Hand-over note after the visit to the cell builder.

The customer builds lathe-loading robot cells for gear and bearing makers. It buys grippers by yearly tender and strikes out any bid that misses a line of its data sheet. It wants a pneumatic three-jaw centric gripper, size 125, that holds round parts from outside or in a bore. We would supply 400 a year.

What the data sheet asks:
- Each jaw travels 13 mm; a stroke takes 0.2 s.
- 3,300 N total grip at 6 bar on fingers up to 50 mm long.
- 16 kg workpiece, reckoned with friction 0.1 and a safety of 2.
- Supply 2 to 8 bar. Each cell has a check valve that holds the pressure if the air fails.
- Inside a 180 mm circle with the jaws open, at most 90 mm high above the robot's plate, at most 3 kg. Fingers and hose fittings don't count.

What it must fit:
- Robot plate: three M8 threads on a 112 mm circle, and two opposite 6 mm dowel holes on that circle, 45° clockwise from the top thread, seen from the jaws.
- Air: G1/8 hoses on some cells. On others it comes through the plate, at two outlets 53.5 mm from the centre, 15° either side of the top thread, sealed by 6 x 1.5 O-rings.
- The customer's fingers: two M8 screws 25 mm apart, with a 10 mm cross key and an 8 mm locating hole midway.
- Two 8 mm inductive switches, for jaws open and jaws shut, each with an adjustable signal point.

It works in coolant mist and fine chips, and purge air is available. A sprung pressing plate and a dirt guard may be added later. The customer's own fitters change the seals, so these must be catalogue sizes.

This is a middle-priced product: grip and life come first, but price is scored. We are a machining works. There is money for fixtures but none for dies or moulds, and one fitter assembles at a bench.

## Design

**What the grip has to be**

The workpiece needs 16 × 9.81 × 2 / 0.1 = 3,140 N. The data sheet asks for 3,300 N, or 1,100 N a jaw, so that figure governs. Strength is checked at 8 bar. The worst guide load comes with a 50 mm finger and the jaw fully open, when least of it is held.

**One piston or three**

Three radial cylinders would each need 1,100 / 0.6 = 1,830 mm², a 48 mm bore. They might fit, but nothing would centre the work without a further linkage. One piston on the axis that drives all three jaws centres them by its shape. I choose a wedge with three slanted hooks, each running in a slanted slot of its jaw. It pulls and pushes, so it grips from outside and in a bore.

**The slant is boxed in from both sides**

With friction of 0.08 in hooks and guides, the grip is the piston's net force × (1/tan(slant + 4.6°) − 0.08).

- At 45° the cylinder below would give 3,100 N: too little.
- At 30° the piston needs 13 / tan 30° = 22.5 mm of travel, 8 mm more than I use. Cylinder and wedge pocket each grow by that, and the height goes from 79 to 95 mm.

A piston stroke of 14.5 mm for 13 mm at the jaw gives 41.9°, and both limits hold.

**The bore fills the bolt circle**

The M8 holes are 10.5 mm wide on the 112 mm circle, so their inner edges lie 50.75 mm from the axis. A 96 mm bore leaves 2.75 mm of wall there, and 2.25 mm beside the flange's 97 mm seat. The stem is 21.93 mm, so the pull at 6 bar is π/4 × (96² − 21.93²) × 0.6 = 4,116 N. Less about 100 N of seal drag, the grip is 4,016 × 0.87 = 3,500 N on short fingers. A 90 mm bore would give only about 3,040 N. Opening uses the whole bore and is stronger.

**Body and jaw guides**

The body is 7075-T6 aluminium, 128 mm across, which leaves 2.75 mm outside the bolt holes. The plate has threads, so the bolts come from the jaw side. Three scallops 28 mm deep give their heads room and take out weight. The wide holes need washers under the heads.

Each jaw has a foot 36.5 mm wide in a 36.6 mm T-slot, under a lip 11.5 mm thick. The foot guides; the neck runs 0.15 mm clear on each side. On a 50 mm finger the grip's lever to the middle of the foot is 64 mm, so the moment is 70 N·m. Open, about 37 mm of foot is held, and the edge pressure is 6 × 70,400 / (37² × 15.5) = 20 MPa, or about 28 MPa at 8 bar, before the hook's pull at the heel relieves it. Gripping in a bore, with the whole piston area, makes it about 30 MPa. Whether greased hard anodising carries that against ground steel isn't shown: the coat's permitted pressure must be found and its wear tested. Rolling guides would take height and suffer from chips.

**Hooks and claws**

Wedge and jaws are 16MnCr5, case hardened and ground. At 8 bar each hook carries 5,488 / 3 / sin 41.9° = 2,740 N on two flanks, over at least 8 mm of slant. With square roots, as a plain disc cutter leaves them, nominal bending there would be 1,370 × 1.85 / (8 × 4.5² / 6) = 94 MPa, and load gathers at the ends. I estimate a local peak near 780 MPa against a fatigue limit of 860. That is a margin of 1.1, too thin where a broken hook drops the work and 1.5 is usual.

So the roots are rounded to 0.8 mm, and 0.8 mm chamfers on the claws' edges clear them. The load then sits further out, and nominal bending is 1,370 × 2.25 / 27 = 114 MPa, but at a much milder notch. A margin of 1.5 isn't shown yet: before release the peak must be worked out again, ahead of the test.

A long finger tilts the jaw within its play and would load the thin tips first. The last 6 mm of hooks and claws are therefore ground back.

**Sealing and guiding the piston**

The stem runs in a 22 mm bore, 14 mm long, through the cylinder's roof and a boss under it. Play of 0.07 mm over 13 mm lets the disc's rim, 22 mm away, stray about 0.12 mm. The rim has a 0.2 mm gap, so only its seal touches.

The disc is 6061-T6, held to the stem by one M8 screw: 5,488 / 36.6 = 150 MPa at 8 bar. This load comes and goes with every stroke, so the preload must stay above it; the tightening torque has yet to be worked out. X-rings seal rim and stem, and a 14 x 1.5 O-ring under the stem's end closes the leak past the screw. The disc lands on the flange at one end and on the boss at the other. There are no buffers, so heavy fingers need throttled exhaust.

The 6061-T6 flange sits metal to metal on the body, held by six M5 screws. At 8 bar each holds 5,910 / 6 = 985 N, which its preload must exceed too. A flat gasket would have to be cut to our own shape, which the customer's fitters can't buy from a catalogue. The 2.25 mm of wall has no room for a ring in the face, so a 92 x 1.5 O-ring lies in a groove round the flange's spigot. A 6 x 1.5 O-ring seals each air way where it crosses the joint.

**Air, switches and chips**

Two G1/8 ports lie 15° either side of the top bolt. Each also has a way down to an M5 port in the mounting face, shut by a grub screw when hoses are used. When the air comes through the plate, the side ports need plugs instead, so two G1/8 plugs with bonded seals are packed loose with each gripper. With them go two 6 x 1.5 O-rings for the seats in the mounting face. A stroke takes 0.105 l at 7 bar absolute, or 0.73 l of free air; in 0.2 s that is 3.7 l/s. A 3 mm way passes roughly 8 l/s when choked.

The switches stand along the axis under two jaws, and their leads leave by 9 mm slots in the rear rim. A shoulder stops each switch 0.75 mm from its target, a steel block under the jaw. A spindle moves the block over 9.5 mm and a screw clamps it.

An M5 port feeds purge air into the grease groove of one jaw, and a 6061-T6 cover closes the centre. Three 13 mm bores on a 62.5 mm circle, with M4 retaining screws, await the pressing plate. M5 threads beside each jaw await the dirt guard.

**Making 400 a year**

Without dies or moulds, every metal piece that we make is cut from solid. Body, flange, disc, wedge and spindles start on the lathe; the body's cylinder is then milled out and bored. Jaws, cover and switching blocks are milled. Body and jaws take drilling jigs, and the hooks are milled on an angle plate by a disc cutter with one rounded corner.

Bought in are seal rings, screws, plugs, hardened dowels and spring pins, all in catalogue sizes.

**Getting the wedge into three jaws at once**

1. Fit the dowels, and the switch parts of two jaws.
2. Put the stem seal in the body and slide the jaws in from outside, to 8.5 mm past open.
3. Drop the wedge in from the front. Its hooks pass notches in the jaws' heels, and the last 9.5 mm draw the jaws home.
4. Fit disc and screw from the rear, then the flange with its three O-rings, then the cover.

The jaws must stand within 1 mm, so the fitter needs a setting gauge. For the piston's seals the gripper comes off the robot, then flange and disc come out. The stem's seal or a jaw change also needs the cover off and the wedge out, so the customer's fitters need the gauge as well.

**Check against the brief**

- Jaw travel 13 mm: met.
- Stroke in 0.2 s: to be tested; the air ways have margin.
- Grip 3,300 N at 6 bar: about 3,400 N on 50 mm fingers at friction 0.08. If the grease lets friction reach 0.10, it falls to about 3,200 N and misses. To be tested; if it does miss, the piston's stroke must grow to 15.5 mm, for about 3,400 N at 81 mm of height. On 100 mm fingers expect about 2,950 N.
- Payload 16 kg: to be tested. At friction 0.10 the 3,200 N exceeds the 3,140 N needed by only 2 %.
- 2 to 8 bar: not shown yet. The peak stress at the hooks' rounded roots must be worked out, and their fatigue life at 8 bar tested. At 2 bar the pull is 1,372 N against about 100 N of seal drag, so the jaws move.
- Loss of air: nothing inside holds the grip; it rests on the cell's check valve, as the brief allows.
- 180 mm circle: met; the open jaws' corners sweep 161 mm.
- Height 90 mm: met, 79 mm over the cover. The dowels stand 6 mm into the plate.
- Mass 3 kg: met. I budgeted 2.3 kg; the pieces come to an estimated 2.55 kg.
- Plate and finger connections, seats and adjustable targets for both switches, fixings for later accessories: met.
- Air connections: met. Cells fed through the plate use the two G1/8 plugs and two O-rings packed with each gripper.
- Catalogue seals: met by two X-rings and four O-rings, and by the O-rings and bonded seals packed loose, all in catalogue sizes.
- Chips and coolant: to be tested. The slots have no wipers and rely on grease and on purge air that enters under one jaw. If chips get in, each slot needs wipers or its own purge way.
- Life: open until the hooks' fatigue and the guides' wear are settled; the customer must be asked how many cycles it expects.
- Price: not costed. Pieces and bench time must be priced before we bid.

design.py (build123d, millimetres) builds the pieces and their assembly, and ends with product, the parts list, where each made piece names the folder of its shop programs. Its other words: bodies: what moves as one, the first standing still; joins: how the copies of a body hold; joints: a tree, each at 0 in the pose drawn; stops: copies that meet at the end of a range; couples: gears, screws, belts and cables; order: each copy with the way it comes from, and how far; show: about six seconds of the product at work; stands: false if it is held, hung or bolted down; mounted: what a wall, door or bench holds; yearly: how many are made in a year; spec: the ratings, loads, sizes and flows of such a product; aside: pushed off its place meanwhile; drives: what moves each axis; tools: tool points with their payload.

FILE: design.py
"""Pneumatic three-jaw centric gripper, size 125, long stroke, with its jaws open.

Z of each piece is the gripper's axis, from the mounting face toward the jaws.
"""
from math import atan, cos, degrees, pi, radians, sin, sqrt, tan

from build123d import *


# Ratings
JAW_STROKE, PISTON_STROKE = 13, 14.5
RAMP = degrees(atan(JAW_STROKE / PISTON_STROKE))  # the hooks' slant from the axis
BAR, BAR_MAX = 6, 8
# The piston pulls 4116 N at 6 bar, of which the seals take 100. With a friction of 0.08 in the greased hooks and guides, the three jaws together
# grip with 3500 N on fingers of 20 mm, 3400 N on 50 mm and 2950 N on 100 mm; with 0.10 it is 3270, 3200 and 2700 N.
GRIP_NEWTONS, PAYLOAD_KG = 3300, 16  # on fingers to 50 mm; the payload needs 3140 N at a friction of 0.1 on the work and a safety of 2
STROKE_SECONDS = 0.2

# Threads: ISO metric coarse, and G1/8 to ISO 228
G18 = 9.73
PITCH = {3: 0.5, 4: 0.7, 5: 0.8, 8: 1.25, G18: 0.907}
TAP_DRILL = {3: 2.5, 4: 3.3, 5: 4.2, 8: 6.8, G18: 8.8}
CARBIDE_POINT, JIG_POINT, FLAT_POINT = 140, 118, 180  # the drills' point angles
EDGE = 0.5  # chamfer of outer edges and mouths
SEAL_LEAD_ANGLE = 20  # of a chamfer that a seal passes

# Body
BODY_D, HEIGHT, BODY_REAR = 128, 76, 6.6
JAW_ANGLES = (270, 150, 30)  # jaws 1, 2 and 3
FIXING_ANGLE = 90  # the first of three, midway between the jaws
BOLT_CIRCLE, FIXING_D = 112, 10.5  # for three M8 bolts on ISO 7092 washers, into the robot's adapter plate
SCALLOP_R, SCALLOP_NEAR, SCALLOP_DEPTH, SCALLOP_BLEND = 52, 45.5, 28, 3
STAR_CIRCLE, STAR_D = 62.5, 13  # bores for the pins of a pressing star
STAR_DEPTH = 28
STAR_SCREW, STAR_SCREW_L, STAR_SCREW_Z = 4, 8, HEIGHT - 8  # they would retain the star's pins; no star is fitted
SIDE_THREAD, SIDE_Y, SIDE_Z, SIDE_SPOT_D, SIDE_FACE = 5, 26.5, HEIGHT - 23, 6, 56.5  # for the side plates of a dirt cover
SIDE_THREAD_L, SIDE_DRILL_L = 8, 11

# T-slots
NECK_SLOT_W, FOOT_SLOT_W, FOOT_SLOT_H, LIP_T = 20, 36.6, 15, 11.5
SLOT_FLOOR = HEIGHT - LIP_T - FOOT_SLOT_H
CENTRE_D, POCKET_W, POCKET_REACH, POCKET_R, POCKET_FLOOR = 25, 19, 32, 5.5, 45  # room for the wedge

# Cylinder
BORE_D, ROOF_Z = 96, 39
SEAT_D, SEAT_TOP, SEAT_MOUTH = 97, 15.7, 0.4  # H8 seat of the flange's spigot; the rear air way opens into it, and the X-ring passes it clear
STEM_BORE_D, BOSS_D, BOSS_Z = 22, 32, 31  # H7 bore that guides the wedge, through the roof and a boss under it
STEM_RING_CORD, STEM_GROOVE_D, STEM_GROOVE_W = 2.62, 26.5, 3.2
STEM_GROOVE_Z = (BOSS_Z + POCKET_FLOOR - STEM_GROOVE_W) / 2

# O-rings of the flange joint, all of 1.5 cord: one round the spigot, and one round each hoseless air way
SPIGOT_RING_D, SPIGOT_GROOVE_D, SPIGOT_GROOVE_W = 92, SEAT_D - 2.3, 2
PORT_RING_D = 6  # its seat is like the one toward the adapter plate

# Air
PORT_SPREAD, PORT_FACE, PORT_SPOT_D = 15, 63.2, 16.5  # G1/8 to ISO 1179-1; the spot face takes a bonded seal or a 14 mm hexagon
PORTS = ((FIXING_ANGLE + PORT_SPREAD, 39), (FIXING_ANGLE - PORT_SPREAD, 16.5))  # angle and z of the ports that shut and open the jaws
AIR_WAYS = ((44, 41.7), (46, 13.8))  # the radius that each port's air way reaches, and its z
ROOF_HOLE_D = 4  # from the air way that shuts the jaws into the cylinder
PORT_THREAD_L, PORT_DRILL_L, AIR_D = 8, 12, 3
DIRECT_R, DIRECT_THREAD, DIRECT_SEAT_D, DIRECT_SEAT_L, GRUB_L = 53.5, 5, 9, 1.1, 5  # hoseless feed, seats for O-rings 6 x 1.5
PURGE_ANGLE, PURGE_THREAD, PURGE_Z = 164, 5, 38.5
PURGE_SPOT_D, PURGE_FACE = 10, 63.7  # shallow sealing face for an M5 fitting to ISO 16030
PURGE_THREAD_L, PURGE_DRILL_L, PURGE_RISER_R, PURGE_OUTLET_X = 6, 12.5, 52, 49

# Seats for two inductive switches of 8 mm
SENSOR_JAWS = ((JAW_ANGLES[1], -1), (JAW_ANGLES[2], 1))  # the jaw, and the side of its pressure screw
SENSOR_R, SENSOR_D, LEAD_SLOT_W, LEAD_SLOT_TOP = 56, 8.1, 9, 31.5
SENSOR_STOP, SENSOR_WINDOW_D = SLOT_FLOOR - 0.5, 7  # a switch pushed home stops on this shoulder, 0.75 from its target
RECESS_W, RECESS_Y, RECESS_Z = 9.5, 16.5, 38
PRESSURE_SCREW, PRESSURE_SCREW_L = 5, 12

# Flange
FLANGE_T = BODY_REAR
SPIGOT_D, SPIGOT_TOP, REAR_RECESS_D, REAR_RECESS_L = SEAT_D - 0.08, 10.5, 80, 2
SPIGOT_GROOVE_Z = (FLANGE_T + SPIGOT_TOP - SPIGOT_GROOVE_W) / 2
DISH_D, DISH_DEPTH = 50, 4.5  # room for the disc's hub
FLANGE_SCREWS, FLANGE_SCREW, FLANGE_SCREW_L, FLANGE_HOLE_D = 6, 5, 16, 5.5
FLANGE_THREAD_L, FLANGE_DRILL_L, HEAD_SUNK = 11, 14, 0.3
LOCATOR_ANGLE, LOCATOR_D, LOCATOR_L, LOCATOR_OUT = 45, 6, 20, 6
LOCATOR_CORE_D, LOCATOR_HOLE_D = LOCATOR_D - 0.2, LOCATOR_D + 0.03  # the dowels pass through the flange into reamed holes of the body
LOCATOR_HOLE_L = LOCATOR_L - LOCATOR_OUT - BODY_REAR + 1
LOCATOR_DRILL_L = LOCATOR_HOLE_L + 2

# Piston disc, from its hub's face
DISC_D, RIM_FROM, RIM_TO = BORE_D - 0.4, 9.5, 17  # the stem holds the rim within 0.14 of the bore's axis, so only the X-ring touches
DISC_RING_CORD, DISC_GROOVE_D, DISC_GROOVE_W = 3.53, 89.7, 4.3
DISC_GROOVE_Z = (RIM_FROM + RIM_TO - DISC_GROOVE_W) / 2
DISC_HUB_D, LANDING_D, LANDING_Z = 40, 62, 4  # the ring round the hub lands on the flange
DISC_Z = SPIGOT_TOP + PISTON_STROKE - LANDING_Z
CUP_D, CUP_Z = BOSS_D + 2, BOSS_Z - DISC_Z  # the cup's floor lands on the boss
STEM_SEAT_Z = CUP_Z - 3.5
O_RING_D, O_RING_CORD, O_GROOVE_W, O_GROOVE_DEPTH = 14, 1.5, 2, 1.15  # under the stem's end; it parts the chambers at the screw's hole
PISTON_SCREW, PISTON_SCREW_L, PISTON_HOLE_D = 8, 20, 8.4

# Wedge piston, from the stem's end
STEM_D, STEM_L, HEAD_H, HEAD_D, HEAD_BLEND = STEM_BORE_D - 0.07, 32.5, 15.5, 57, 18  # the bore's coat takes 0.03 of the stem's play
STEM_THREAD_L, STEM_DRILL_L, STEM_LEAD = 16, 20, 1
WEDGE_Z = DISC_Z + STEM_SEAT_Z
RAMP_TOP_R = 19  # where the ramps meet the head's top
ARM_ANGLES = (0, 120, 240)
HOOK_W, HOOK_T, WEB_W, CLAW_T = 15, 4.5, 8, 5
HOOK_ROOT_R = 0.8  # the claws' edges are chamfered by as much, and clear the rounded roots
HOOK_PLAY, HOOK_SIDE_PLAY = 0.05, 0.2  # on each face
GROOVE_W, HOOK_SLOT_W = HOOK_PLAY + CLAW_T + HOOK_SIDE_PLAY, HOOK_W + 2 * HOOK_SIDE_PLAY
TIP_RELIEF_L = 6  # the thin tips of hooks and claws are ground back, and stay free when a jaw tilts in its guide
HOOK_RELIEF_DEPTH, CLAW_RELIEF_ANGLE = 0.1, 2  # the claws' relief tapers, as the hooks slide in over it

# Base jaw: x from the gripper's axis when open, z from its underside
GUIDE_PLAY, NECK_PLAY = 0.05, 0.15  # on each face; the foot guides, the neck runs clear
JAW_Z = SLOT_FLOOR + GUIDE_PLAY
NECK_W, FOOT_W, FOOT_H = NECK_SLOT_W - 2 * NECK_PLAY, FOOT_SLOT_W - 2 * GUIDE_PLAY, FOOT_SLOT_H - 2 * GUIDE_PLAY
COVER_GAP, PAD_SUNK = 0.3, 5  # how far the jaw's heel and its finger face lie under the body's face
JAW_H, PAD_H = HEIGHT - COVER_GAP - JAW_Z, HEIGHT - PAD_SUNK - JAW_Z
JAW_RISER, JAW_TIP, FOOT_BEVEL = 36.5, 80, 2.5
JAW_HEEL, HEEL_W, HEEL_MITRE = 17, 11, 30  # the claws' tips
GATE_X, GATE_R, GATE_DEPTH = 21, 2.5, 4  # the notch under the cover through which the hook drops onto the claws
JAW_RAMP_TOP = WEDGE_Z + STEM_L + HEAD_H - JAW_Z
KEYWAY_X, KEYWAY_W, KEYWAY_DEPTH = 59, 10, 4
FINGER_THREAD, FINGER_PITCH, FINGER_MOUTH = 8, 25, 9
FINGER_X = (KEYWAY_X - FINGER_PITCH / 2, KEYWAY_X + FINGER_PITCH / 2)
FINGER_THREAD_L = 11
DOWEL_D, DOWEL_L, DOWEL_OUT, DOWEL_DOME, DOWEL_LEAD = 8, 12, 3, 1.2, 1.5
DRIFT_D = 4  # vents the dowel's seat and lets a punch drive the dowel out
END_THREAD, END_Y, END_Z, END_MOUTH = 3, 6.5, 10.5, 4
END_THREAD_L, END_DRILL_L = 5, 7
GREASE_Y, GREASE_W, GREASE_DEPTH, GREASE_TO = 10, 3, 0.8, 63

# Switching block, in the channel under the jaw. A spindle moves it, and a screw clamps it against the far lobe.
LOBE_D, LOBE_Y, LOBE_Z = 5, 6.7, 4.2
CHANNEL_FROM, CHANNEL_R, LOBE_L = 51, 2.5, 28
BLOCK_L, BLOCK_PLAY, BLOCK_THREAD_L, BLOCK_HOLE_D = 14, 0.1, 7, 3.2
TONGUE_L, TONGUE_W, TONGUE_R, TONGUE_Z = 5, 8, 1.5, 0.2  # the switch's target
SHUT_BLOCK_X, OPEN_BLOCK_X = 57.5, 53  # their inner ends, under jaws 2 and 3; each can be set from 52.5 to 62
CLAMP_SCREW, CLAMP_SCREW_L, CLAMP_X = 3, 8, 65.5  # its key passes the body when the jaws are open

# Adjusting spindle, whose journal turns in a bore behind the channel
SPINDLE_X, SPINDLE_THREAD, SPINDLE_THREAD_L, SPINDLE_LEAD = 51.5, 3, 22, 0.4
SPINDLE_KEY, SPINDLE_SOCKET_L, SPINDLE_DRILL_L, SPINDLE_MOUTH = 1.5, 2, 2.8, 1.8  # takes the clamping screw's key
JOURNAL_BORE_D, JOURNAL_L, RELIEF_D, RELIEF_W = 3.6, 8, 2.3, 1.5
JOURNAL_D, JOURNAL_BORE_L = JOURNAL_BORE_D - 2 * GUIDE_PLAY, JAW_TIP - SPINDLE_X + JOURNAL_L + EDGE
ROLL_PIN_D, ROLL_PIN_L, SPINDLE_NECK_D, SPINDLE_NECK_W = 2, 6, 2.2, 2.1
ROLL_PIN_X = FINGER_X[0]  # driven on, the pin drops into the inner M8 hole and frees the spindle
ROLL_PIN_Z, SPINDLE_NECK_AT = LOBE_Z + SPINDLE_NECK_D / 2 + BLOCK_PLAY + ROLL_PIN_D / 2, SPINDLE_X - ROLL_PIN_X
ROLL_PIN_HOLE_L = FOOT_W / 2 - ROLL_PIN_D

# Cover
COVER_D, COVER_FLAT, COVER_T, COVER_CHAMFER = 48.5, 21.8, 3, 0.8
COVER_CIRCLE, COVER_SCREW, COVER_HOLE_D = 35, 4, 4.5
COVER_SCREW_L = 12

# Standard parts: head diameter of ISO 10642, and the key of ISO 10642 and ISO 4026
SUNK_HEAD_D = {4: 8.96, 5: 11.2, 8: 17.92}
SUNK_KEY = {4: 2.5, 5: 3, 8: 5}
SET_KEY = {3: 1.5, 5: 2.5}
FLANGE_SINK_D, PISTON_SINK_D = (SUNK_HEAD_D[size] + 2 * HEAD_SUNK for size in (FLANGE_SCREW, PISTON_SCREW))
DOWEL_M6, DOWEL_TIGHT = 0.01, 0.02  # a dowel's oversize, and how far its seat lies under the nominal size
PAN_D, PAN_H, PAN_R, PAN_SLOT_W, PAN_SLOT_L = 8, 2.4, 1.2, 1.2, 1  # ISO 1580 M4
PULLER_THREAD = (4, 6, 10)  # DIN 7979: size, thread length and drilled depth

AXIS_HEIGHT = JAW_TIP
UP = (Align.CENTER, Align.CENTER, Align.MIN)
DOWN = (Align.CENTER, Align.CENTER, Align.MAX)
OUTWARD = (Align.MIN, Align.CENTER)
FLIP = Rot(180, 0, 0)
SEAL_SLOPE = tan(radians(SEAL_LEAD_ANGLE))
BORE_FROM = SEAT_TOP + (SEAT_D - BORE_D) / 2 / SEAL_SLOPE


def polar(radius, angle):
    return radius * cos(radians(angle)), radius * sin(radians(angle))


DIRECT_PORTS = [polar(DIRECT_R, angle) for angle, _ in PORTS]
ROOF_HOLE, ROOF_HOLE_L = polar(AIR_WAYS[0][0], PORTS[0][0]), AIR_WAYS[0][1] + ROOF_HOLE_D / 2 - ROOF_Z


def facing(angle, out, across, z):
    """A place on the side, with its z pointing out along `angle` and its x along the gripper's axis."""
    return Rot(0, 0, angle) * Location(Plane((out, across, z), x_dir=(0, 0, 1), z_dir=(1, 0, 0)))


STAR_HOLES = [facing(angle + 180, SCALLOP_NEAR, 0, STAR_SCREW_Z) for angle in JAW_ANGLES]
SIDE_HOLES = [facing(angle, SIDE_FACE, y, SIDE_Z) for angle in JAW_ANGLES for y in (-SIDE_Y, SIDE_Y)]
PURGE_PORT = facing(PURGE_ANGLE, PURGE_FACE, 0, PURGE_Z)
PURGE_OUTLET = Vector(PURGE_OUTLET_X, GREASE_Y, SLOT_FLOOR).rotate(Axis.Z, JAW_ANGLES[1])
PURGE_RISE = PURGE_OUTLET - Vector(*polar(PURGE_RISER_R, PURGE_ANGLE), PURGE_Z)
PURGE_RISER = Location(Plane(PURGE_OUTLET, z_dir=PURGE_RISE))


def ramp_plane(top):
    """Square to a hook's slant: x across the hook, y into the wedge from its ramp."""
    return Plane((RAMP_TOP_R, 0, top), x_dir=(0, 1, 0), z_dir=(-sin(radians(RAMP)), 0, cos(radians(RAMP))))


def relief_plane(top, depth, tip, lean=0):
    """Where the relief of a tip begins, `depth` under the ramp; the tip lies `tip` up the slant, and z runs toward it."""
    return Plane(ramp_plane(top).location * Pos(0, depth, tip - TIP_RELIEF_L) * Rot(lean, 0, 0))


CLAW_FACE = HOOK_T + HOOK_PLAY
CLAW_TIP = (RAMP_TOP_R - JAW_HEEL - CLAW_FACE * cos(radians(RAMP))) / sin(radians(RAMP))
CLAW_RELIEF = relief_plane(JAW_RAMP_TOP, CLAW_FACE, CLAW_TIP, -CLAW_RELIEF_ANGLE)
HOOK_RELIEF = relief_plane(STEM_L + HEAD_H, HOOK_T - HOOK_RELIEF_DEPTH, HOOK_T * tan(radians(RAMP)))


def turned(profile):
    """A solid of revolution about z from its (radius, z) corners."""
    with BuildPart() as solid:
        with BuildSketch(Plane.XZ):
            Polygon(*profile, align=None)
        revolve(axis=Axis.Z)
    return solid.part


def point_length(d, point):
    return d / 2 * tan(radians(90 - point / 2))


def drilled(d, depth, mouth=None, thread=None, clear=0, point=CARBIDE_POINT):
    """The room of a hole from z = 0 down, with the drill's point, a 90 degree mouth, a thread (size, length), and `clear` of room above it."""
    top = thread[0] if thread else d
    mouth = mouth or top
    profile = [(0, clear), (mouth / 2, clear)]
    if mouth > top:
        profile += [(mouth / 2, 0)] * bool(clear) + [(top / 2, (top - mouth) / 2)]
    if thread and thread[1] < depth:
        profile += [(top / 2, -thread[1]), (d / 2, -thread[1]), (d / 2, -depth)]
    else:
        profile += [(top / 2, -depth)]
    return turned(profile + [(0, -depth - point_length(d, point))])


def tapped(size, length, depth=None, mouth=None, clear=0, point=CARBIDE_POINT):
    return drilled(TAP_DRILL[size], depth or length, mouth or size + EDGE, (size, length), clear, point)


def scallop():
    """The room of a scallop from z = 0 down, blended into the face and into its floor."""
    r, blend = SCALLOP_R, SCALLOP_BLEND
    with BuildPart() as room:
        with BuildSketch(Plane.XZ) as section:
            Polygon((0, 1), (0, -SCALLOP_DEPTH), (r, -SCALLOP_DEPTH), (r, 0), (r + 2 * blend, 0), (r + 2 * blend, 1), align=None)
            fillet(section.vertices().group_by(Axis.X)[1], blend)
        revolve(axis=Axis.Z)
    return room.part


def lead_slots():
    """The two slots in the rear rim by which the switches go in and their leads come out."""
    with BuildSketch() as slots:
        for angle, _ in SENSOR_JAWS:
            with PolarLocations(SENSOR_R, 1, angle):
                Circle(LEAD_SLOT_W / 2)
                Rectangle(BODY_D / 4, LEAD_SLOT_W, align=OUTWARD)
    return slots.sketch


def make_body():
    outer, seat, bore, boss, stem = BODY_D / 2, SEAT_D / 2, BORE_D / 2, BOSS_D / 2, STEM_BORE_D / 2
    with BuildPart() as body:
        # Spigot's seat, cylinder, boss, stem bore and ring groove
        add(turned([
            (seat + SEAT_MOUTH, BODY_REAR), (outer - EDGE / 2, BODY_REAR), (outer, BODY_REAR + EDGE / 2),
            (outer, HEIGHT - EDGE), (outer - EDGE, HEIGHT), (CENTRE_D / 2, HEIGHT), (CENTRE_D / 2, POCKET_FLOOR),
            (stem + EDGE, POCKET_FLOOR), (stem, POCKET_FLOOR - EDGE),
            (stem, STEM_GROOVE_Z + STEM_GROOVE_W), (STEM_GROOVE_D / 2, STEM_GROOVE_Z + STEM_GROOVE_W),
            (STEM_GROOVE_D / 2, STEM_GROOVE_Z), (stem, STEM_GROOVE_Z), (stem, BOSS_Z + EDGE), (stem + EDGE, BOSS_Z),
            (boss - EDGE, BOSS_Z), (boss, BOSS_Z + EDGE), (boss, ROOF_Z),
            (bore, ROOF_Z), (bore, BORE_FROM), (seat, SEAT_TOP), (seat, BODY_REAR + SEAT_MOUTH / SEAL_SLOPE)]))

        # Scallops, fixings, and the bores of the pressing star
        with Locations((0, 0, HEIGHT)):
            with PolarLocations(SCALLOP_NEAR + SCALLOP_R, 3, FIXING_ANGLE):
                add(scallop(), mode=Mode.SUBTRACT)
            with PolarLocations(STAR_CIRCLE / 2, 3, FIXING_ANGLE):
                add(drilled(STAR_D, STAR_DEPTH, STAR_D + EDGE), mode=Mode.SUBTRACT)
            with PolarLocations(COVER_CIRCLE / 2, 3, FIXING_ANGLE):
                add(tapped(COVER_SCREW, LIP_T), mode=Mode.SUBTRACT)
        with Locations((0, 0, HEIGHT - SCALLOP_DEPTH)):
            with PolarLocations(BOLT_CIRCLE / 2, 3, FIXING_ANGLE):
                add(drilled(FIXING_D, HEIGHT - SCALLOP_DEPTH, FIXING_D + EDGE), mode=Mode.SUBTRACT)
        with Locations(*STAR_HOLES):
            add(tapped(STAR_SCREW, STAR_SCREW_L + 1, clear=1), mode=Mode.SUBTRACT)

        # T-slots, and the pocket that the wedge sinks into
        with BuildSketch(Plane.XY.offset(SLOT_FLOOR)):
            with PolarLocations(0, 3, JAW_ANGLES[0]):
                Rectangle(BODY_D, NECK_SLOT_W, align=OUTWARD)
        extrude(amount=HEIGHT, mode=Mode.SUBTRACT)
        with BuildSketch(Plane.XY.offset(SLOT_FLOOR)):
            with PolarLocations(0, 3, JAW_ANGLES[0]):
                Rectangle(BODY_D, FOOT_SLOT_W, align=OUTWARD)
        extrude(amount=FOOT_SLOT_H, mode=Mode.SUBTRACT)
        with BuildSketch(Plane.XY.offset(POCKET_FLOOR)):
            with PolarLocations(0, 3, JAW_ANGLES[0]):
                RectangleRounded(POCKET_REACH, POCKET_W, POCKET_R, align=OUTWARD)
        extrude(amount=SLOT_FLOOR - POCKET_FLOOR, mode=Mode.SUBTRACT)
        with Locations(*SIDE_HOLES):
            Cylinder(SIDE_SPOT_D / 2, SIDE_SPOT_D, align=UP, mode=Mode.SUBTRACT)
            add(tapped(SIDE_THREAD, SIDE_THREAD_L, SIDE_DRILL_L), mode=Mode.SUBTRACT)

        # Air ports, each with a way into the cylinder and a way down to the mounting face
        for (angle, z), (reach, level) in zip(PORTS, AIR_WAYS):
            with Locations(facing(angle, PORT_FACE, 0, z)):
                Cylinder(PORT_SPOT_D / 2, outer - PORT_FACE, align=UP, mode=Mode.SUBTRACT)
                add(tapped(G18, PORT_THREAD_L, PORT_DRILL_L, point=FLAT_POINT), mode=Mode.SUBTRACT)
            with Locations(facing(angle, PORT_FACE, 0, level)):
                add(drilled(AIR_D, PORT_FACE - reach), mode=Mode.SUBTRACT)
            with Locations((*polar(DIRECT_R, angle), BODY_REAR)):
                Cylinder(AIR_D / 2, z - BODY_REAR, align=UP, mode=Mode.SUBTRACT)
        with Locations(Pos(*ROOF_HOLE, ROOF_Z) * FLIP):
            add(drilled(ROOF_HOLE_D, ROOF_HOLE_L), mode=Mode.SUBTRACT)

        # Purge port, which blows into the grease groove under jaw 2
        with Locations(PURGE_PORT):
            Cylinder(PURGE_SPOT_D / 2, PURGE_SPOT_D, align=UP, mode=Mode.SUBTRACT)
            add(tapped(PURGE_THREAD, PURGE_THREAD_L, PURGE_DRILL_L), mode=Mode.SUBTRACT)
        with Locations(PURGE_RISER):
            add(drilled(AIR_D, PURGE_RISE.length, clear=1, point=JIG_POINT), mode=Mode.SUBTRACT)

        # Switch seats, each with a shoulder, a window to the target, and a recess for its pressure screw
        extrude(lead_slots(), LEAD_SLOT_TOP, mode=Mode.SUBTRACT)
        for angle, side in SENSOR_JAWS:
            with PolarLocations(SENSOR_R, 1, angle):
                Cylinder(SENSOR_D / 2, SENSOR_STOP, align=UP, mode=Mode.SUBTRACT)
                Cylinder(SENSOR_WINDOW_D / 2, SLOT_FLOOR, align=UP, mode=Mode.SUBTRACT)
            floor = facing(angle + 90 * side, RECESS_Y, -side * SENSOR_R, RECESS_Z)
            with BuildSketch(Plane(floor)):
                Circle(RECESS_W / 2)
                Rectangle(BODY_D / 4, RECESS_W, rotation=90 * side, align=OUTWARD)
            extrude(amount=outer, mode=Mode.SUBTRACT)
            with Locations(floor):
                add(tapped(PRESSURE_SCREW, RECESS_Y - 1, mouth=PRESSURE_SCREW), mode=Mode.SUBTRACT)

        # Flange screws and locating dowels
        with Locations(Pos(0, 0, BODY_REAR) * FLIP):
            with PolarLocations(BOLT_CIRCLE / 2, FLANGE_SCREWS):
                add(tapped(FLANGE_SCREW, FLANGE_THREAD_L, FLANGE_DRILL_L), mode=Mode.SUBTRACT)
            with PolarLocations(BOLT_CIRCLE / 2, 2, -LOCATOR_ANGLE):
                add(drilled(LOCATOR_CORE_D, LOCATOR_DRILL_L), mode=Mode.SUBTRACT)
                add(drilled(LOCATOR_HOLE_D, LOCATOR_HOLE_L, LOCATOR_D + 2 * EDGE, point=FLAT_POINT), mode=Mode.SUBTRACT)
    return body.part


def make_flange():
    outer, spigot, recess = BODY_D / 2, SPIGOT_D / 2, REAR_RECESS_D / 2
    dish, floor = DISH_D / 2, SPIGOT_TOP - DISH_DEPTH
    groove, low, high = SPIGOT_GROOVE_D / 2, SPIGOT_GROOVE_Z, SPIGOT_GROOVE_Z + SPIGOT_GROOVE_W
    with BuildPart() as flange:
        add(turned([
            (0, REAR_RECESS_L), (recess, REAR_RECESS_L), (recess, EDGE), (recess + EDGE, 0), (outer - EDGE, 0), (outer, EDGE),
            (outer, FLANGE_T - EDGE / 2), (outer - EDGE / 2, FLANGE_T), (spigot, FLANGE_T),
            (spigot, low), (groove, low), (groove, high), (spigot, high),
            (spigot, SPIGOT_TOP - EDGE), (spigot - EDGE, SPIGOT_TOP), (dish, SPIGOT_TOP), (dish - DISH_DEPTH, floor), (0, floor)]))
        extrude(lead_slots(), FLANGE_T, mode=Mode.SUBTRACT)
        with Locations(FLIP):
            with PolarLocations(BOLT_CIRCLE / 2, 3, -FIXING_ANGLE):
                add(drilled(FIXING_D, FLANGE_T, FIXING_D + EDGE), mode=Mode.SUBTRACT)
            with PolarLocations(BOLT_CIRCLE / 2, FLANGE_SCREWS):
                add(drilled(FLANGE_HOLE_D, FLANGE_T, FLANGE_SINK_D), mode=Mode.SUBTRACT)
            with PolarLocations(BOLT_CIRCLE / 2, 2, -LOCATOR_ANGLE):
                add(drilled(LOCATOR_D - DOWEL_TIGHT, FLANGE_T, LOCATOR_D + 2 * EDGE), mode=Mode.SUBTRACT)
            with Locations(*[(x, -y) for x, y in DIRECT_PORTS]):
                CounterBoreHole(DIRECT_THREAD / 2, DIRECT_SEAT_D / 2, DIRECT_SEAT_L, FLANGE_T)
        with Locations(*[(x, y, FLANGE_T) for x, y in DIRECT_PORTS]):
            Cylinder(DIRECT_SEAT_D / 2, DIRECT_SEAT_L, align=DOWN, mode=Mode.SUBTRACT)
    return flange.part


def make_piston_disc():
    outer, groove, hub, landing = DISC_D / 2, DISC_GROOVE_D / 2, DISC_HUB_D / 2, LANDING_D / 2
    cup, pilot, hole, sink = CUP_D / 2, STEM_BORE_D / 2, PISTON_HOLE_D / 2, PISTON_SINK_D / 2
    low, high = DISC_GROOVE_Z, DISC_GROOVE_Z + DISC_GROOVE_W
    with BuildPart() as disc:
        # Hub, landing ring, rim with its groove, cup for the body's boss, and the stem's seat
        add(turned([
            (sink, 0), (hub, 0), (hub + LANDING_Z, LANDING_Z), (landing, LANDING_Z), (landing + RIM_FROM - LANDING_Z, RIM_FROM),
            (outer - EDGE, RIM_FROM), (outer, RIM_FROM + EDGE), (outer, low), (groove, low), (groove, high), (outer, high),
            (outer, RIM_TO - EDGE), (outer - EDGE, RIM_TO), (cup + EDGE, RIM_TO), (cup, RIM_TO - EDGE), (cup, CUP_Z + EDGE), (cup - EDGE, CUP_Z),
            (pilot + EDGE, CUP_Z), (pilot, CUP_Z - EDGE), (pilot, STEM_SEAT_Z), (hole, STEM_SEAT_Z), (hole, sink - hole)]))

        # Groove for the O-ring
        with BuildSketch(Plane.XY.offset(STEM_SEAT_Z)):
            Circle(O_RING_D / 2 + O_GROOVE_W)
            Circle(O_RING_D / 2, mode=Mode.SUBTRACT)
        extrude(amount=-O_GROOVE_DEPTH, mode=Mode.SUBTRACT)
    return disc.part


def make_wedge_piston():
    stem, top = STEM_D / 2, STEM_L + HEAD_H
    with BuildPart() as wedge:
        # Head: three arms
        with BuildSketch(Plane.XY.offset(STEM_L)) as arms:
            with PolarLocations(0, 3):
                Rectangle(HEAD_D, HOOK_W, align=OUTWARD)
            fillet(arms.vertices().sort_by_distance((0, 0, 0))[:3], HEAD_BLEND)
            Circle(HEAD_D / 2, mode=Mode.INTERSECT)
        extrude(amount=HEAD_H)

        # On each arm a ramp that opens the jaw, and two grooves whose hooks shut it
        for angle in ARM_ANGLES:
            with BuildSketch(Plane(Rot(0, 0, angle) * ramp_plane(top).location)) as grooves:
                Rectangle(2 * HOOK_W, HEAD_H, align=(Align.CENTER, Align.MAX))
                with Locations((0, HOOK_T)):
                    Rectangle(2 * HOOK_W, GROOVE_W, align=(Align.CENTER, Align.MIN))
                    Rectangle(WEB_W, HEAD_H, align=(Align.CENTER, Align.MIN), mode=Mode.SUBTRACT)
                fillet([v for v in grooves.vertices().group_by(Axis.Y)[2] if abs(v.X) < WEB_W], HOOK_ROOT_R)
            extrude(amount=HEAD_D / 2, both=True, mode=Mode.SUBTRACT)

        # Relief of the hooks' tips
        for angle in ARM_ANGLES:
            with BuildSketch(Plane(Rot(0, 0, angle) * HOOK_RELIEF.location)):
                Rectangle(2 * HOOK_W, EDGE, align=(Align.CENTER, Align.MIN))
                Rectangle(WEB_W + 2 * HOOK_ROOT_R, HEAD_H, mode=Mode.SUBTRACT)
            extrude(amount=TIP_RELIEF_L + EDGE, mode=Mode.SUBTRACT)

        # Stem
        add(turned([(0, 0), (stem - STEM_LEAD * SEAL_SLOPE, 0), (stem, STEM_LEAD), (stem, STEM_L), (0, STEM_L)]))
        with Locations(FLIP):
            add(tapped(PISTON_SCREW, STEM_THREAD_L, STEM_DRILL_L), mode=Mode.SUBTRACT)
    return wedge.part


def jaw_outline(stock=0):
    """The foot's corners on one side, from heel to tip, with `stock` left on its flank."""
    wing = (FOOT_W - NECK_W) / 2
    wide = wing + stock
    mitre = ((NECK_W - HEEL_W) / 2 + wide) * tan(radians(HEEL_MITRE))
    return [(JAW_HEEL, HEEL_W / 2), (JAW_HEEL + mitre, NECK_W / 2 + wide),
            (JAW_TIP - FOOT_BEVEL * wide / wing, NECK_W / 2 + wide), (JAW_TIP, NECK_W / 2)]


def make_jaw():
    keyway_floor, web = PAD_H - KEYWAY_DEPTH, WEB_W / 2 + HOOK_SIDE_PLAY
    with BuildPart() as jaw:
        # Foot and neck
        with BuildSketch() as plan:
            Polygon(*[(x, -y) for x, y in jaw_outline()], *jaw_outline()[::-1], align=None)
        extrude(amount=FOOT_H)
        chamfer(jaw.edges().group_by(Axis.Z)[-1].filter_by(Axis.X), EDGE)
        chamfer(jaw.edges().group_by(Axis.Z)[0].filter_by(Axis.X), EDGE)
        with BuildSketch():
            add(plan.sketch)
            Rectangle(JAW_TIP, NECK_W, align=OUTWARD, mode=Mode.INTERSECT)
        extrude(amount=JAW_H)

        # Finger face with its keyway, dowel seat and two M8 threads; its edges and the heel's are chamfered
        with Locations((JAW_RISER, 0, PAD_H)):
            Box(JAW_TIP, FOOT_W, JAW_H, align=(Align.MIN, Align.CENTER, Align.MIN), mode=Mode.SUBTRACT)
        with Locations((KEYWAY_X, 0, keyway_floor)):
            Box(KEYWAY_W, FOOT_W, JAW_H, align=UP, mode=Mode.SUBTRACT)
        chamfer([e for e in jaw.edges().filter_by_position(Axis.Z, PAD_H - 0.01, PAD_H + 0.01) if e.center().X > KEYWAY_X - KEYWAY_W], EDGE)
        chamfer([e for e in jaw.edges().group_by(Axis.Z)[-1] if e.center().X > GATE_X], EDGE)
        with Locations((KEYWAY_X, 0, keyway_floor)):
            add(drilled(DOWEL_D - DOWEL_TIGHT, DOWEL_L - DOWEL_OUT, DOWEL_D + EDGE, point=FLAT_POINT), mode=Mode.SUBTRACT)
            Hole(DRIFT_D / 2, keyway_floor)
        with Locations(*[(x, 0, PAD_H) for x in FINGER_X]):
            add(tapped(FINGER_THREAD, FINGER_THREAD_L, PAD_H, FINGER_MOUTH), mode=Mode.SUBTRACT)

        # Slanted T-slot for the wedge's hook
        with BuildSketch(ramp_plane(JAW_RAMP_TOP)):
            with Locations((0, HOOK_T / 2)):
                Rectangle(HOOK_SLOT_W, HOOK_T + 2 * HOOK_PLAY)
            Rectangle(WEB_W + 2 * HOOK_SIDE_PLAY, JAW_H, align=(Align.CENTER, Align.MIN))
            with Locations((0, HOOK_T + HOOK_PLAY + CLAW_T)):
                Rectangle(2 * FOOT_W, JAW_H, align=(Align.CENTER, Align.MIN))
            Polygon((-web - HOOK_ROOT_R, CLAW_FACE), (web + HOOK_ROOT_R, CLAW_FACE),
                    (web, CLAW_FACE + HOOK_ROOT_R), (-web, CLAW_FACE + HOOK_ROOT_R), align=None)
        extrude(amount=2 * JAW_H, both=True, mode=Mode.SUBTRACT)

        # Relief of the claws' tips
        with BuildSketch(CLAW_RELIEF):
            Rectangle(HOOK_SLOT_W, EDGE, align=(Align.CENTER, Align.MAX))
        extrude(amount=TIP_RELIEF_L + EDGE, mode=Mode.SUBTRACT)

        # Gate for the hook, with its lead-in
        with BuildSketch(Plane.XY.offset(JAW_H - EDGE)) as gate:
            RectangleRounded(GATE_X, HOOK_SLOT_W, GATE_R, align=OUTWARD)
        extrude(amount=EDGE - GATE_DEPTH, mode=Mode.SUBTRACT)
        extrude(gate.sketch, EDGE, taper=-45, mode=Mode.SUBTRACT)

        # Channel for a switching block, and holes for its spindle, the spindle's pin and the clamping screw
        with BuildSketch():
            with Locations((CHANNEL_FROM, 0)):
                RectangleRounded(JAW_TIP, 2 * LOBE_Y, CHANNEL_R, align=OUTWARD)
        extrude(amount=LOBE_Z + LOBE_D / 2, mode=Mode.SUBTRACT)
        with Locations(*[facing(0, JAW_TIP, y, LOBE_Z) for y in (-LOBE_Y, LOBE_Y)]):
            add(drilled(LOBE_D, LOBE_L, LOBE_D + EDGE, point=JIG_POINT), mode=Mode.SUBTRACT)
        with Locations(*[facing(0, JAW_TIP, y, END_Z) for y in (-END_Y, END_Y)]):
            add(tapped(END_THREAD, END_THREAD_L, END_DRILL_L, END_MOUTH, point=JIG_POINT), mode=Mode.SUBTRACT)
        with Locations(facing(0, JAW_TIP, LOBE_Y, LOBE_Z)):
            add(drilled(JOURNAL_BORE_D, JOURNAL_BORE_L, point=JIG_POINT), mode=Mode.SUBTRACT)
        with Locations(facing(90, FOOT_W / 2, -ROLL_PIN_X, ROLL_PIN_Z)):
            add(drilled(ROLL_PIN_D, ROLL_PIN_HOLE_L, ROLL_PIN_D + EDGE, point=JIG_POINT), mode=Mode.SUBTRACT)
        with Locations(facing(-90, FOOT_W / 2, CLAMP_X, LOBE_Z)):
            add(tapped(CLAMP_SCREW, FOOT_W / 2 - LOBE_Y), mode=Mode.SUBTRACT)

        # Grease grooves
        with BuildSketch():
            with Locations((JAW_HEEL, -GREASE_Y), (JAW_HEEL, GREASE_Y)):
                SlotOverall(GREASE_TO - JAW_HEEL, GREASE_W, align=OUTWARD)
        extrude(amount=GREASE_DEPTH, mode=Mode.SUBTRACT)
    return jaw.part


def block_section(tongue):
    """A switching block, seen along its spindle: x across the jaw, y up from the lobes' centres."""
    with BuildSketch() as section:
        SlotCenterToCenter(2 * LOBE_Y, LOBE_D - 2 * BLOCK_PLAY)
        if tongue:
            Rectangle(TONGUE_W, LOBE_Z - TONGUE_Z, align=(Align.CENTER, Align.MAX))
            fillet([v for v in section.vertices().group_by(Axis.Y)[1] if abs(v.X) < LOBE_Y - 1], TONGUE_R)
    return section.sketch


def make_open_block():
    """Its tongue is at the inner end, over the switch when the jaws are open."""
    with BuildPart() as block:
        extrude(block_section(False), BLOCK_L)
        extrude(block_section(True), TONGUE_L)
        with Locations((LOBE_Y, 0, BLOCK_L)):
            add(tapped(SPINDLE_THREAD, BLOCK_THREAD_L), mode=Mode.SUBTRACT)
        with Locations(Pos(LOBE_Y, 0, 0) * FLIP):
            add(drilled(BLOCK_HOLE_D, BLOCK_L - BLOCK_THREAD_L), mode=Mode.SUBTRACT)
    return block.part


def make_shut_block():
    """The other hand, which goes in with its tongue at the outer end."""
    with BuildPart() as block:
        add(make_open_block())
        mirror(about=Plane.YZ, mode=Mode.REPLACE)
    return block.part


def make_adjusting_spindle():
    shank, journal, neck, lead = SPINDLE_THREAD / 2, JOURNAL_D / 2, SPINDLE_NECK_D / 2, SPINDLE_LEAD
    low, high = SPINDLE_NECK_AT - SPINDLE_NECK_W / 2, SPINDLE_NECK_AT + SPINDLE_NECK_W / 2
    with BuildPart() as spindle:
        add(turned([
            (0, -SPINDLE_THREAD_L), (shank - lead, -SPINDLE_THREAD_L), (shank, lead - SPINDLE_THREAD_L),
            (shank, -RELIEF_W), (RELIEF_D / 2, -RELIEF_W), (RELIEF_D / 2, 0), (journal, 0),
            (journal, low), (neck, low), (neck, high), (journal, high), (journal, JOURNAL_L), (0, JOURNAL_L)]))
        with Locations(Pos(0, 0, -SPINDLE_THREAD_L) * FLIP):
            add(drilled(SPINDLE_KEY, SPINDLE_DRILL_L, SPINDLE_MOUTH), mode=Mode.SUBTRACT)
            add(socket(SPINDLE_KEY, 0, SPINDLE_SOCKET_L), mode=Mode.SUBTRACT)
    return spindle.part


def cover_outline():
    with BuildSketch() as outline:
        Circle(COVER_D / 2)
        with PolarLocations(COVER_FLAT, 3, JAW_ANGLES[0]):
            Rectangle(COVER_D, COVER_D, align=OUTWARD, mode=Mode.SUBTRACT)
    return outline.sketch


def make_cover():
    with BuildPart() as cover:
        extrude(cover_outline(), COVER_T)
        chamfer(cover.edges().group_by(Axis.Z)[-1], COVER_CHAMFER)
        with Locations((0, 0, COVER_T)):
            with PolarLocations(COVER_CIRCLE / 2, 3, FIXING_ANGLE):
                add(drilled(COVER_HOLE_D, COVER_T, SUNK_HEAD_D[COVER_SCREW]), mode=Mode.SUBTRACT)
    return cover.part


def make_x_ring(inside, cord):
    """A four-lipped ring at its free section, its middle plane at z = 0."""
    lip = cord * 0.2
    with BuildPart() as ring:
        with BuildSketch(Plane.XZ):
            with Locations(((inside + cord) / 2, 0)):
                Rectangle(cord - lip, cord - lip)
                with GridLocations(cord - 2 * lip, cord - 2 * lip, 2, 2):
                    Circle(lip)
        revolve(axis=Axis.Z)
    return ring.part


def make_o_ring(inside=O_RING_D):
    with BuildPart() as ring:
        Torus((inside + O_RING_CORD) / 2, O_RING_CORD / 2)
    return ring.part


def socket(key, top, depth):
    with BuildPart() as hexagon:
        with BuildSketch(Plane.XY.offset(top)):
            RegularPolygon(key / 2, 6, major_radius=False)
        extrude(amount=-depth)
    return hexagon.part


def make_sunk_screw(size, length):
    shank, head, lead = size / 2, SUNK_HEAD_D[size] / 2, size / 10
    with BuildPart() as screw:
        add(turned([(0, 0), (head, 0), (shank, shank - head), (shank, lead - length), (shank - lead, -length), (0, -length)]))
        add(socket(SUNK_KEY[size], 0, 0.44 * size), mode=Mode.SUBTRACT)
    return screw.part


def make_set_screw(size, length):
    shank, lead = size / 2, 0.12 * size
    with BuildPart() as screw:
        add(turned([(0, 0), (shank, 0), (shank, lead - length), (shank - lead, -length), (0, -length)]))
        add(socket(SET_KEY[size], 0, 0.4 * size), mode=Mode.SUBTRACT)
    return screw.part


def make_star_screw():
    shank, lead = STAR_SCREW / 2, 0.12 * STAR_SCREW
    with BuildPart() as screw:
        Cylinder(PAN_D / 2, PAN_H, align=UP)
        fillet(screw.edges().sort_by(Axis.Z)[-1], PAN_R)
        add(turned([(0, 0), (shank, 0), (shank, lead - STAR_SCREW_L), (shank - lead, -STAR_SCREW_L), (0, -STAR_SCREW_L)]))
        with Locations((0, 0, PAN_H)):
            Box(PAN_SLOT_W, PAN_D, PAN_SLOT_L, align=DOWN, mode=Mode.SUBTRACT)
    return screw.part


def make_jaw_dowel():
    """DIN 6325, with one tapered and one domed end."""
    r = (DOWEL_D + DOWEL_M6) / 2
    with BuildPart() as dowel:
        with BuildSketch(Plane.XZ):
            with BuildLine():
                Polyline((0, DOWEL_L), (0, 0), (r - DOWEL_LEAD * SEAL_SLOPE, 0), (r, DOWEL_LEAD), (r, DOWEL_L - DOWEL_DOME))
                TangentArc((0, DOWEL_L), (r, DOWEL_L - DOWEL_DOME), tangent=(1, 0))
            make_face()
        revolve(axis=Axis.Z)
    return dowel.part


def make_locating_dowel():
    """DIN 7979, with an M4 thread to draw it by."""
    with BuildPart() as dowel:
        Cylinder((LOCATOR_D + DOWEL_M6) / 2, LOCATOR_L, align=UP)
        chamfer(dowel.edges().filter_by(GeomType.CIRCLE), EDGE)
        with Locations(FLIP):
            add(tapped(*PULLER_THREAD), mode=Mode.SUBTRACT)
    return dowel.part


def make_roll_pin():
    """DIN 7346, as it sits in its hole."""
    with BuildPart() as pin:
        with BuildSketch():
            Circle(ROLL_PIN_D / 2)
            Circle(ROLL_PIN_D * 0.4, mode=Mode.SUBTRACT)
            Rectangle(ROLL_PIN_D, ROLL_PIN_D / 10, align=OUTWARD, mode=Mode.SUBTRACT)
        extrude(amount=ROLL_PIN_L)
    return pin.part


AT = Pos(0, 0, AXIS_HEIGHT) * Rot(90, 0, 0)
JAWS = [AT * Rot(0, 0, angle) * Pos(0, 0, JAW_Z) for angle in JAW_ANGLES]
SWITCH_JAWS = JAWS[1:]
STAR_SCREW_SEAT = SCALLOP_NEAR + SCALLOP_R - sqrt(SCALLOP_R**2 - (PAN_D / 2) ** 2)


def point(x, y, z):
    """A point of the gripper's own frame, in the product's."""
    return [round(v, 3) for v in (AT * Pos(x, y, z)).position]


def way(x, y, z):
    return [round(x, 6), round(-z, 6), round(y, 6)]


def radial(angle):
    return way(*polar(1, angle), 0)

if __name__ == "__main__":
    jaw, jaw_dowel, locator = make_jaw(), make_jaw_dowel(), make_locating_dowel()
    spindle, roll_pin = make_adjusting_spindle(), make_roll_pin()
    flange_screw, cover_screw = make_sunk_screw(FLANGE_SCREW, FLANGE_SCREW_L), make_sunk_screw(COVER_SCREW, COVER_SCREW_L)
    clamping_screw, grub_screw = make_set_screw(CLAMP_SCREW, CLAMP_SCREW_L), make_set_screw(DIRECT_THREAD, GRUB_L)
    pressure_screw, star_screw = make_set_screw(PRESSURE_SCREW, PRESSURE_SCREW_L), make_star_screw()
    port_ring = make_o_ring(PORT_RING_D)
    assembly = Compound(children=[
        AT * make_body(),  # Body-1
        AT * make_flange(),  # Flange-1
        AT * Pos(0, 0, SPIGOT_GROOVE_Z + SPIGOT_GROOVE_W / 2) * make_o_ring(SPIGOT_GROOVE_D),  # Flange O-ring-1
        *[AT * Pos(x, y, FLANGE_T - DIRECT_SEAT_L / 2) * port_ring for x, y in DIRECT_PORTS],  # Port O-ring
        AT * Pos(0, 0, HEIGHT) * make_cover(),  # Cover-1
        AT * Pos(0, 0, DISC_Z) * make_piston_disc(),  # Piston disc-1
        AT * Pos(0, 0, WEDGE_Z) * Rot(0, 0, JAW_ANGLES[0]) * make_wedge_piston(),  # Wedge piston-1
        AT * Pos(0, 0, DISC_Z + HEAD_SUNK) * FLIP * make_sunk_screw(PISTON_SCREW, PISTON_SCREW_L),  # Piston screw-1
        AT * Pos(0, 0, DISC_Z + (RIM_FROM + RIM_TO) / 2) * make_x_ring(DISC_GROOVE_D, DISC_RING_CORD),  # Piston seal-1
        AT * Pos(0, 0, WEDGE_Z - O_GROOVE_DEPTH / 2) * make_o_ring(),  # Piston O-ring-1
        AT * Pos(0, 0, STEM_GROOVE_Z + STEM_GROOVE_W / 2) * make_x_ring(STEM_GROOVE_D - 2 * STEM_RING_CORD, STEM_RING_CORD),  # Stem seal-1
        *[place * jaw for place in JAWS],  # Base jaw
        *[place * Pos(KEYWAY_X, 0, PAD_H - KEYWAY_DEPTH + DOWEL_OUT - DOWEL_L) * jaw_dowel for place in JAWS],  # Jaw dowel
        JAWS[1] * Pos(SHUT_BLOCK_X + BLOCK_L, 0, LOBE_Z) * Rot(0, 0, 180) * Rot(0, 90, 90) * make_shut_block(),  # Switching block shut-1
        JAWS[2] * Pos(OPEN_BLOCK_X, 0, LOBE_Z) * Rot(0, 90, 90) * make_open_block(),  # Switching block open-1
        *[place * facing(180, -SPINDLE_X, -LOBE_Y, LOBE_Z) * spindle for place in SWITCH_JAWS],  # Adjusting spindle
        *[place * facing(90, LOBE_Y - ROLL_PIN_L / 2, -ROLL_PIN_X, ROLL_PIN_Z) * roll_pin for place in SWITCH_JAWS],  # Roll pin
        *[place * facing(-90, LOBE_Y + LOBE_D / 2 - BLOCK_PLAY + CLAMP_SCREW_L, CLAMP_X, LOBE_Z) * clamping_screw for place in SWITCH_JAWS],  # Clamping screw
        *[AT * facing(angle + 90 * side, SENSOR_D / 2 + PRESSURE_SCREW_L, -side * SENSOR_R, RECESS_Z) * pressure_screw for angle, side in SENSOR_JAWS],  # Pressure screw
        *[AT * Pos(0, 0, HEAD_SUNK) * place * FLIP * flange_screw for place in PolarLocations(BOLT_CIRCLE / 2, FLANGE_SCREWS)],  # Flange screw
        *[AT * Pos(0, 0, HEIGHT + COVER_T) * place * cover_screw for place in PolarLocations(COVER_CIRCLE / 2, 3, FIXING_ANGLE)],  # Cover screw
        *[AT * facing(angle + 180, STAR_SCREW_SEAT, 0, STAR_SCREW_Z) * star_screw for angle in JAW_ANGLES],  # Star screw
        *[AT * Pos(x, y, DIRECT_SEAT_L + HEAD_SUNK) * FLIP * grub_screw for x, y in DIRECT_PORTS],  # Grub screw
        *[AT * Pos(0, 0, -LOCATOR_OUT) * place * locator for place in PolarLocations(BOLT_CIRCLE / 2, 2, LOCATOR_ANGLE)],  # Locating dowel
    ])


def copies(name, count):
    return [f"{name}-{k + 1}" for k in range(count)]


def switch_parts(k):
    block = ("Switching block shut-1", "Switching block open-1")[k - 1]
    return [block, *(f"{name}-{k}" for name in ("Adjusting spindle", "Roll pin", "Clamping screw"))]


def jaw_steps(k):
    """The steps that build jaw k on the bench."""
    angle, steps = JAW_ANGLES[k - 1], [{"put": [f"Base jaw-{k}"]}, {"put": [f"Jaw dowel-{k}"], "from": FRONT, "travel": 20}]
    if k > 1:
        block, spindle, pin, clamp = switch_parts(k - 1)
        steps += [
            {"put": [spindle], "from": radial(angle), "travel": 40},
            {"put": [pin], "from": radial(angle + 90), "travel": 20},
            {"put": [block], "from": radial(angle), "travel": 30},
            {"put": [clamp], "from": radial(angle - 90), "travel": 15}]
    return steps


FRONT, REAR = way(0, 0, 1), way(0, 0, -1)
PULL_AREA = pi / 4 * (BORE_D**2 - STEM_D**2)
PULL, PULL_MAX = round(PULL_AREA * BAR / 10), round(PULL_AREA * BAR_MAX / 10)
HOOK_RUN_IN = 8.5  # how far past open the jaws stand, within 1, when the wedge is dropped in
NUMBERED = list(enumerate(JAW_ANGLES, 1))
ANODISED, BRIGHT = "#191b20 anodised aluminium", "#bdb8ae steel"

# Supply: dry or oiled air at 2 to 8 bar from a 5/2 valve in the robot's cell. The G1/8 port nearer the jaws shuts them, and the other opens them.
# There are no springs: if the air fails, only a check valve in the user's supply keeps the grip.
# Two G1/8 plugs with bonded seals and two O-rings 6 x 1.5 are packed loose, for cells that feed the air through the adapter plate.
# Nothing inside is electric. The two 24 V switches are accessories; their seats stand empty, and their pressure screws bear on nothing.
# Every screw goes in with low-strength threadlocker, which also seals the two grub screws; the joins don't list it
product = {
    "name": "Pneumatic three-jaw centric gripper, size 125",
    "yearly": 400,
    "pieces": {
        "Body": {"folder": "body", "material": "aluminium 7075-T6", "finish": ANODISED},
        "Flange": {"folder": "flange", "material": "aluminium 6061-T6", "finish": ANODISED},
        "Cover": {"folder": "cover", "material": "aluminium 6061-T6", "finish": ANODISED},
        "Piston disc": {"folder": "piston_disc", "material": "aluminium 6061-T6", "finish": "aluminium"},
        "Wedge piston": {"folder": "wedge_piston", "material": "case-hardening steel 16MnCr5", "finish": "steel"},
        "Base jaw": {"folder": "base_jaw", "material": "case-hardening steel 16MnCr5", "finish": BRIGHT},
        **{f"Switching block {name}": {
            "folder": f"{name}_block", "material": "free-cutting steel 11SMnPb30", "finish": "blackened steel",
            "threads": [{"male": False, "d": SPINDLE_THREAD, "pitch": PITCH[SPINDLE_THREAD], "from": [x, 0, BLOCK_L - BLOCK_THREAD_L], "to": [x, 0, BLOCK_L]}]}
           for name, x in (("open", LOBE_Y), ("shut", -LOBE_Y))},
        "Adjusting spindle": {"folder": "adjusting_spindle", "material": "free-cutting steel 11SMnPb30", "finish": "blackened steel",
                              "threads": [{"male": True, "d": SPINDLE_THREAD, "pitch": PITCH[SPINDLE_THREAD], "from": [0, 0, -SPINDLE_THREAD_L], "to": [0, 0, -RELIEF_W]}]},
        "Piston seal": {"bought": "X-ring 88.49 x 3.53 NBR 70", "material": "rubber NBR", "finish": "black rubber"},
        "Stem seal": {"bought": "X-ring 21.89 x 2.62 NBR 70", "material": "rubber NBR", "finish": "black rubber"},
        "Piston O-ring": {"bought": f"ORING {O_RING_D}x{O_RING_CORD}", "material": "rubber NBR", "finish": "black rubber"},
        "Flange O-ring": {"bought": f"O-ring {SPIGOT_RING_D} x {O_RING_CORD} NBR 70", "material": "rubber NBR", "finish": "black rubber"},
        "Port O-ring": {"bought": f"ORING {PORT_RING_D}x{O_RING_CORD}", "material": "rubber NBR", "finish": "black rubber"},
        "Piston screw": {"bought": f"ISO10642 M{PISTON_SCREW}x{PISTON_SCREW_L}"},
        "Flange screw": {"bought": f"ISO10642 M{FLANGE_SCREW}x{FLANGE_SCREW_L}"},
        "Cover screw": {"bought": f"ISO10642 M{COVER_SCREW}x{COVER_SCREW_L}", "finish": "#9a8c8c steel"},
        "Star screw": {"bought": f"pan head screw ISO 1580 M{STAR_SCREW} x {STAR_SCREW_L}", "material": "bolt steel 23MnB4", "finish": "blackened steel",
                       "threads": [{"male": True, "d": STAR_SCREW, "pitch": PITCH[STAR_SCREW], "from": [0, 0, 0], "to": [0, 0, -STAR_SCREW_L]}]},
        "Grub screw": {"bought": f"ISO4026 M{DIRECT_THREAD}x{GRUB_L}"},
        "Pressure screw": {"bought": f"ISO4026 M{PRESSURE_SCREW}x{PRESSURE_SCREW_L}", "finish": "blackened steel"},
        "Clamping screw": {"bought": f"ISO4026 M{CLAMP_SCREW}x{CLAMP_SCREW_L}", "finish": "blackened steel"},
        "Jaw dowel": {"bought": f"hardened dowel pin DIN 6325 {DOWEL_D} m6 x {DOWEL_L}", "material": "bearing steel 100Cr6", "finish": "#8c8880 steel"},
        "Locating dowel": {"bought": f"hardened dowel pin DIN 7979 {LOCATOR_D} m6 x {LOCATOR_L}", "material": "bearing steel 100Cr6", "finish": "steel"},
        "Roll pin": {"bought": f"spring pin DIN 7346 {ROLL_PIN_D} x {ROLL_PIN_L}", "material": "spring steel", "finish": "blackened steel"},
    },
    "bodies": {
        "housing": ["Body-1"],
        "piston": ["Piston disc-1", "Wedge piston-1", "Piston screw-1", "Piston seal-1", "Piston O-ring-1"],
        "jaw 1": ["Base jaw-1", "Jaw dowel-1"],
        # Blocks and spindles are set once and clamped, and count as fast to their jaws
        "jaw 2": ["Base jaw-2", "Jaw dowel-2", *switch_parts(1)],
        "jaw 3": ["Base jaw-3", "Jaw dowel-3", *switch_parts(2)],
    },
    "joins": [
        *[[f"Jaw dowel-{k}", f"Base jaw-{k}", "press"] for k in (1, 2, 3)],
        *[[f"Roll pin-{k}", f"Base jaw-{k + 1}", "press"] for k in (1, 2)],
        *[[dowel, "Flange-1", "press"] for dowel in copies("Locating dowel", 2)],
    ],
    "joints": [
        {"name": "piston", "type": "slide", "on": "housing", "moves": "piston", "at": point(0, 0, ROOF_Z), "axis": FRONT, "range": [-PISTON_STROKE, 0]},
        *[{"name": f"jaw {k}", "type": "slide", "on": "housing", "moves": f"jaw {k}", "at": point(*polar(JAW_RISER, angle), JAW_Z + FOOT_H / 2),
           "axis": radial(angle), "range": [-JAW_STROKE, 0]} for k, angle in NUMBERED],
    ],
    "stops": [
        {"joint": "piston", "at": 0, "between": ["Piston disc-1", "Body-1"]},
        {"joint": "piston", "at": -PISTON_STROKE, "between": ["Piston disc-1", "Flange-1"]},
    ],
    "couples": [{"follows": f"jaw {k}", "drive": "piston", "ratio": JAW_STROKE / PISTON_STROKE, "between": [f"Base jaw-{k}", "Wedge piston-1"]} for k in (1, 2, 3)],
    "drives": [{"joint": "piston", "by": ["Body-1", "Piston disc-1"], "rated": PULL, "peak": PULL_MAX, "speed": PISTON_STROKE / STROKE_SECONDS, "brake": False}],
    "tools": [{"on": "Base jaw-1", "at": point(*polar(KEYWAY_X, JAW_ANGLES[0]), JAW_Z + PAD_H), "payload_kg": PAYLOAD_KG}],
    "order": [
        {"put": ["Body-1"]},
        {"put": ["Stem seal-1"], "from": REAR, "travel": 45},
        *[step for k, angle in NUMBERED for step in ({"group": f"jaw {k}", "steps": jaw_steps(k)}, {"put": [f"@jaw {k}"], "from": radial(angle), "travel": 55})],
        # The jaws lie loose in their slots. The wedge's stem finds its bore, the hooks drop through the gates onto the claws, and its last 9.5 mm draw the jaws home.
        {"put": ["Wedge piston-1"], "from": FRONT, "travel": 55,
         "aside": {name: [round(HOOK_RUN_IN * v, 3) for v in radial(angle)] for k, angle in NUMBERED
                   for name in [f"Base jaw-{k}", f"Jaw dowel-{k}", *(switch_parts(k - 1) if k > 1 else [])]}},
        {"group": "disc", "steps": [{"put": ["Piston disc-1"]}, {"put": ["Piston seal-1", "Piston O-ring-1"], "from": FRONT, "travel": 15}]},
        {"put": ["@disc"], "from": REAR, "travel": 40},
        {"put": ["Piston screw-1"], "from": REAR, "travel": 45},
        {"group": "flange", "steps": [{"put": ["Flange-1"]}, {"put": copies("Locating dowel", 2), "from": REAR, "travel": 20},
                                      {"put": ["Flange O-ring-1", *copies("Port O-ring", 2)], "from": FRONT, "travel": 10}]},
        {"put": ["@flange"], "from": REAR, "travel": 15},
        {"put": copies("Flange screw", FLANGE_SCREWS), "from": REAR, "travel": 25},
        {"put": copies("Grub screw", 2), "from": REAR, "travel": 15},
        {"put": ["Cover-1"], "from": FRONT, "travel": 10},
        {"put": copies("Cover screw", 3), "from": FRONT, "travel": 20},
        *[{"put": [f"Star screw-{k}"], "from": radial(angle + 180), "travel": 30} for k, angle in NUMBERED],
        *[{"put": [f"Pressure screw-{k}"], "from": radial(angle + 90 * side), "travel": 40} for k, (angle, side) in enumerate(SENSOR_JAWS, 1)],
    ],
    "show": [
        {"move": {"piston": -PISTON_STROKE}, "seconds": 1.2},
        {"move": {"piston": -PISTON_STROKE}, "seconds": 0.8},
        {"move": {"piston": 0}, "seconds": 1.2},
        {"move": {"piston": 0}, "seconds": 0.4},
        {"move": {"piston": -PISTON_STROKE}, "seconds": 1},
        {"move": {"piston": -PISTON_STROKE}, "seconds": 0.4},
        {"move": {"piston": 0}, "seconds": 1},
    ],
    "stands": False,
    "mounted": ["Flange-1"],  # the user's three M8 bolts clamp body and flange to the adapter plate
    "spec": {
        "grams": 2300,
        "mates": [["Body-1", f"PCD {BOLT_CIRCLE}"], ["Body-1", "G1/8"], ["Base jaw-1", f"M{FINGER_THREAD}"]],
        "work": [{"drive": "piston", "by": "fluid", "out": "jaw 1", "travel": JAW_STROKE, "newtons": GRIP_NEWTONS, "rated": PULL}],
        "loads": [
            {"in": "Body-1", "bar": BAR_MAX},
            # The grip reaches each jaw through a finger; here it acts at the finger face
            *[{"on": f"Base jaw-{k}", "newtons": GRIP_NEWTONS / 3, "way": radial(angle), "at": point(*polar(KEYWAY_X, angle), JAW_Z + PAD_H)} for k, angle in NUMBERED],
        ],
        "flows": [
            {"of": "air", "bar": BAR, "in": point(*polar(PORT_FACE - 5, angle), z), "out": point(*polar(BORE_D / 3, angle), chamber), "open": {"piston": at}, "bore": 2.5}
            for (angle, z), chamber, at in zip(PORTS, (ROOF_Z - 7, SPIGOT_TOP + 7), (-PISTON_STROKE, 0))
        ],
    },
}
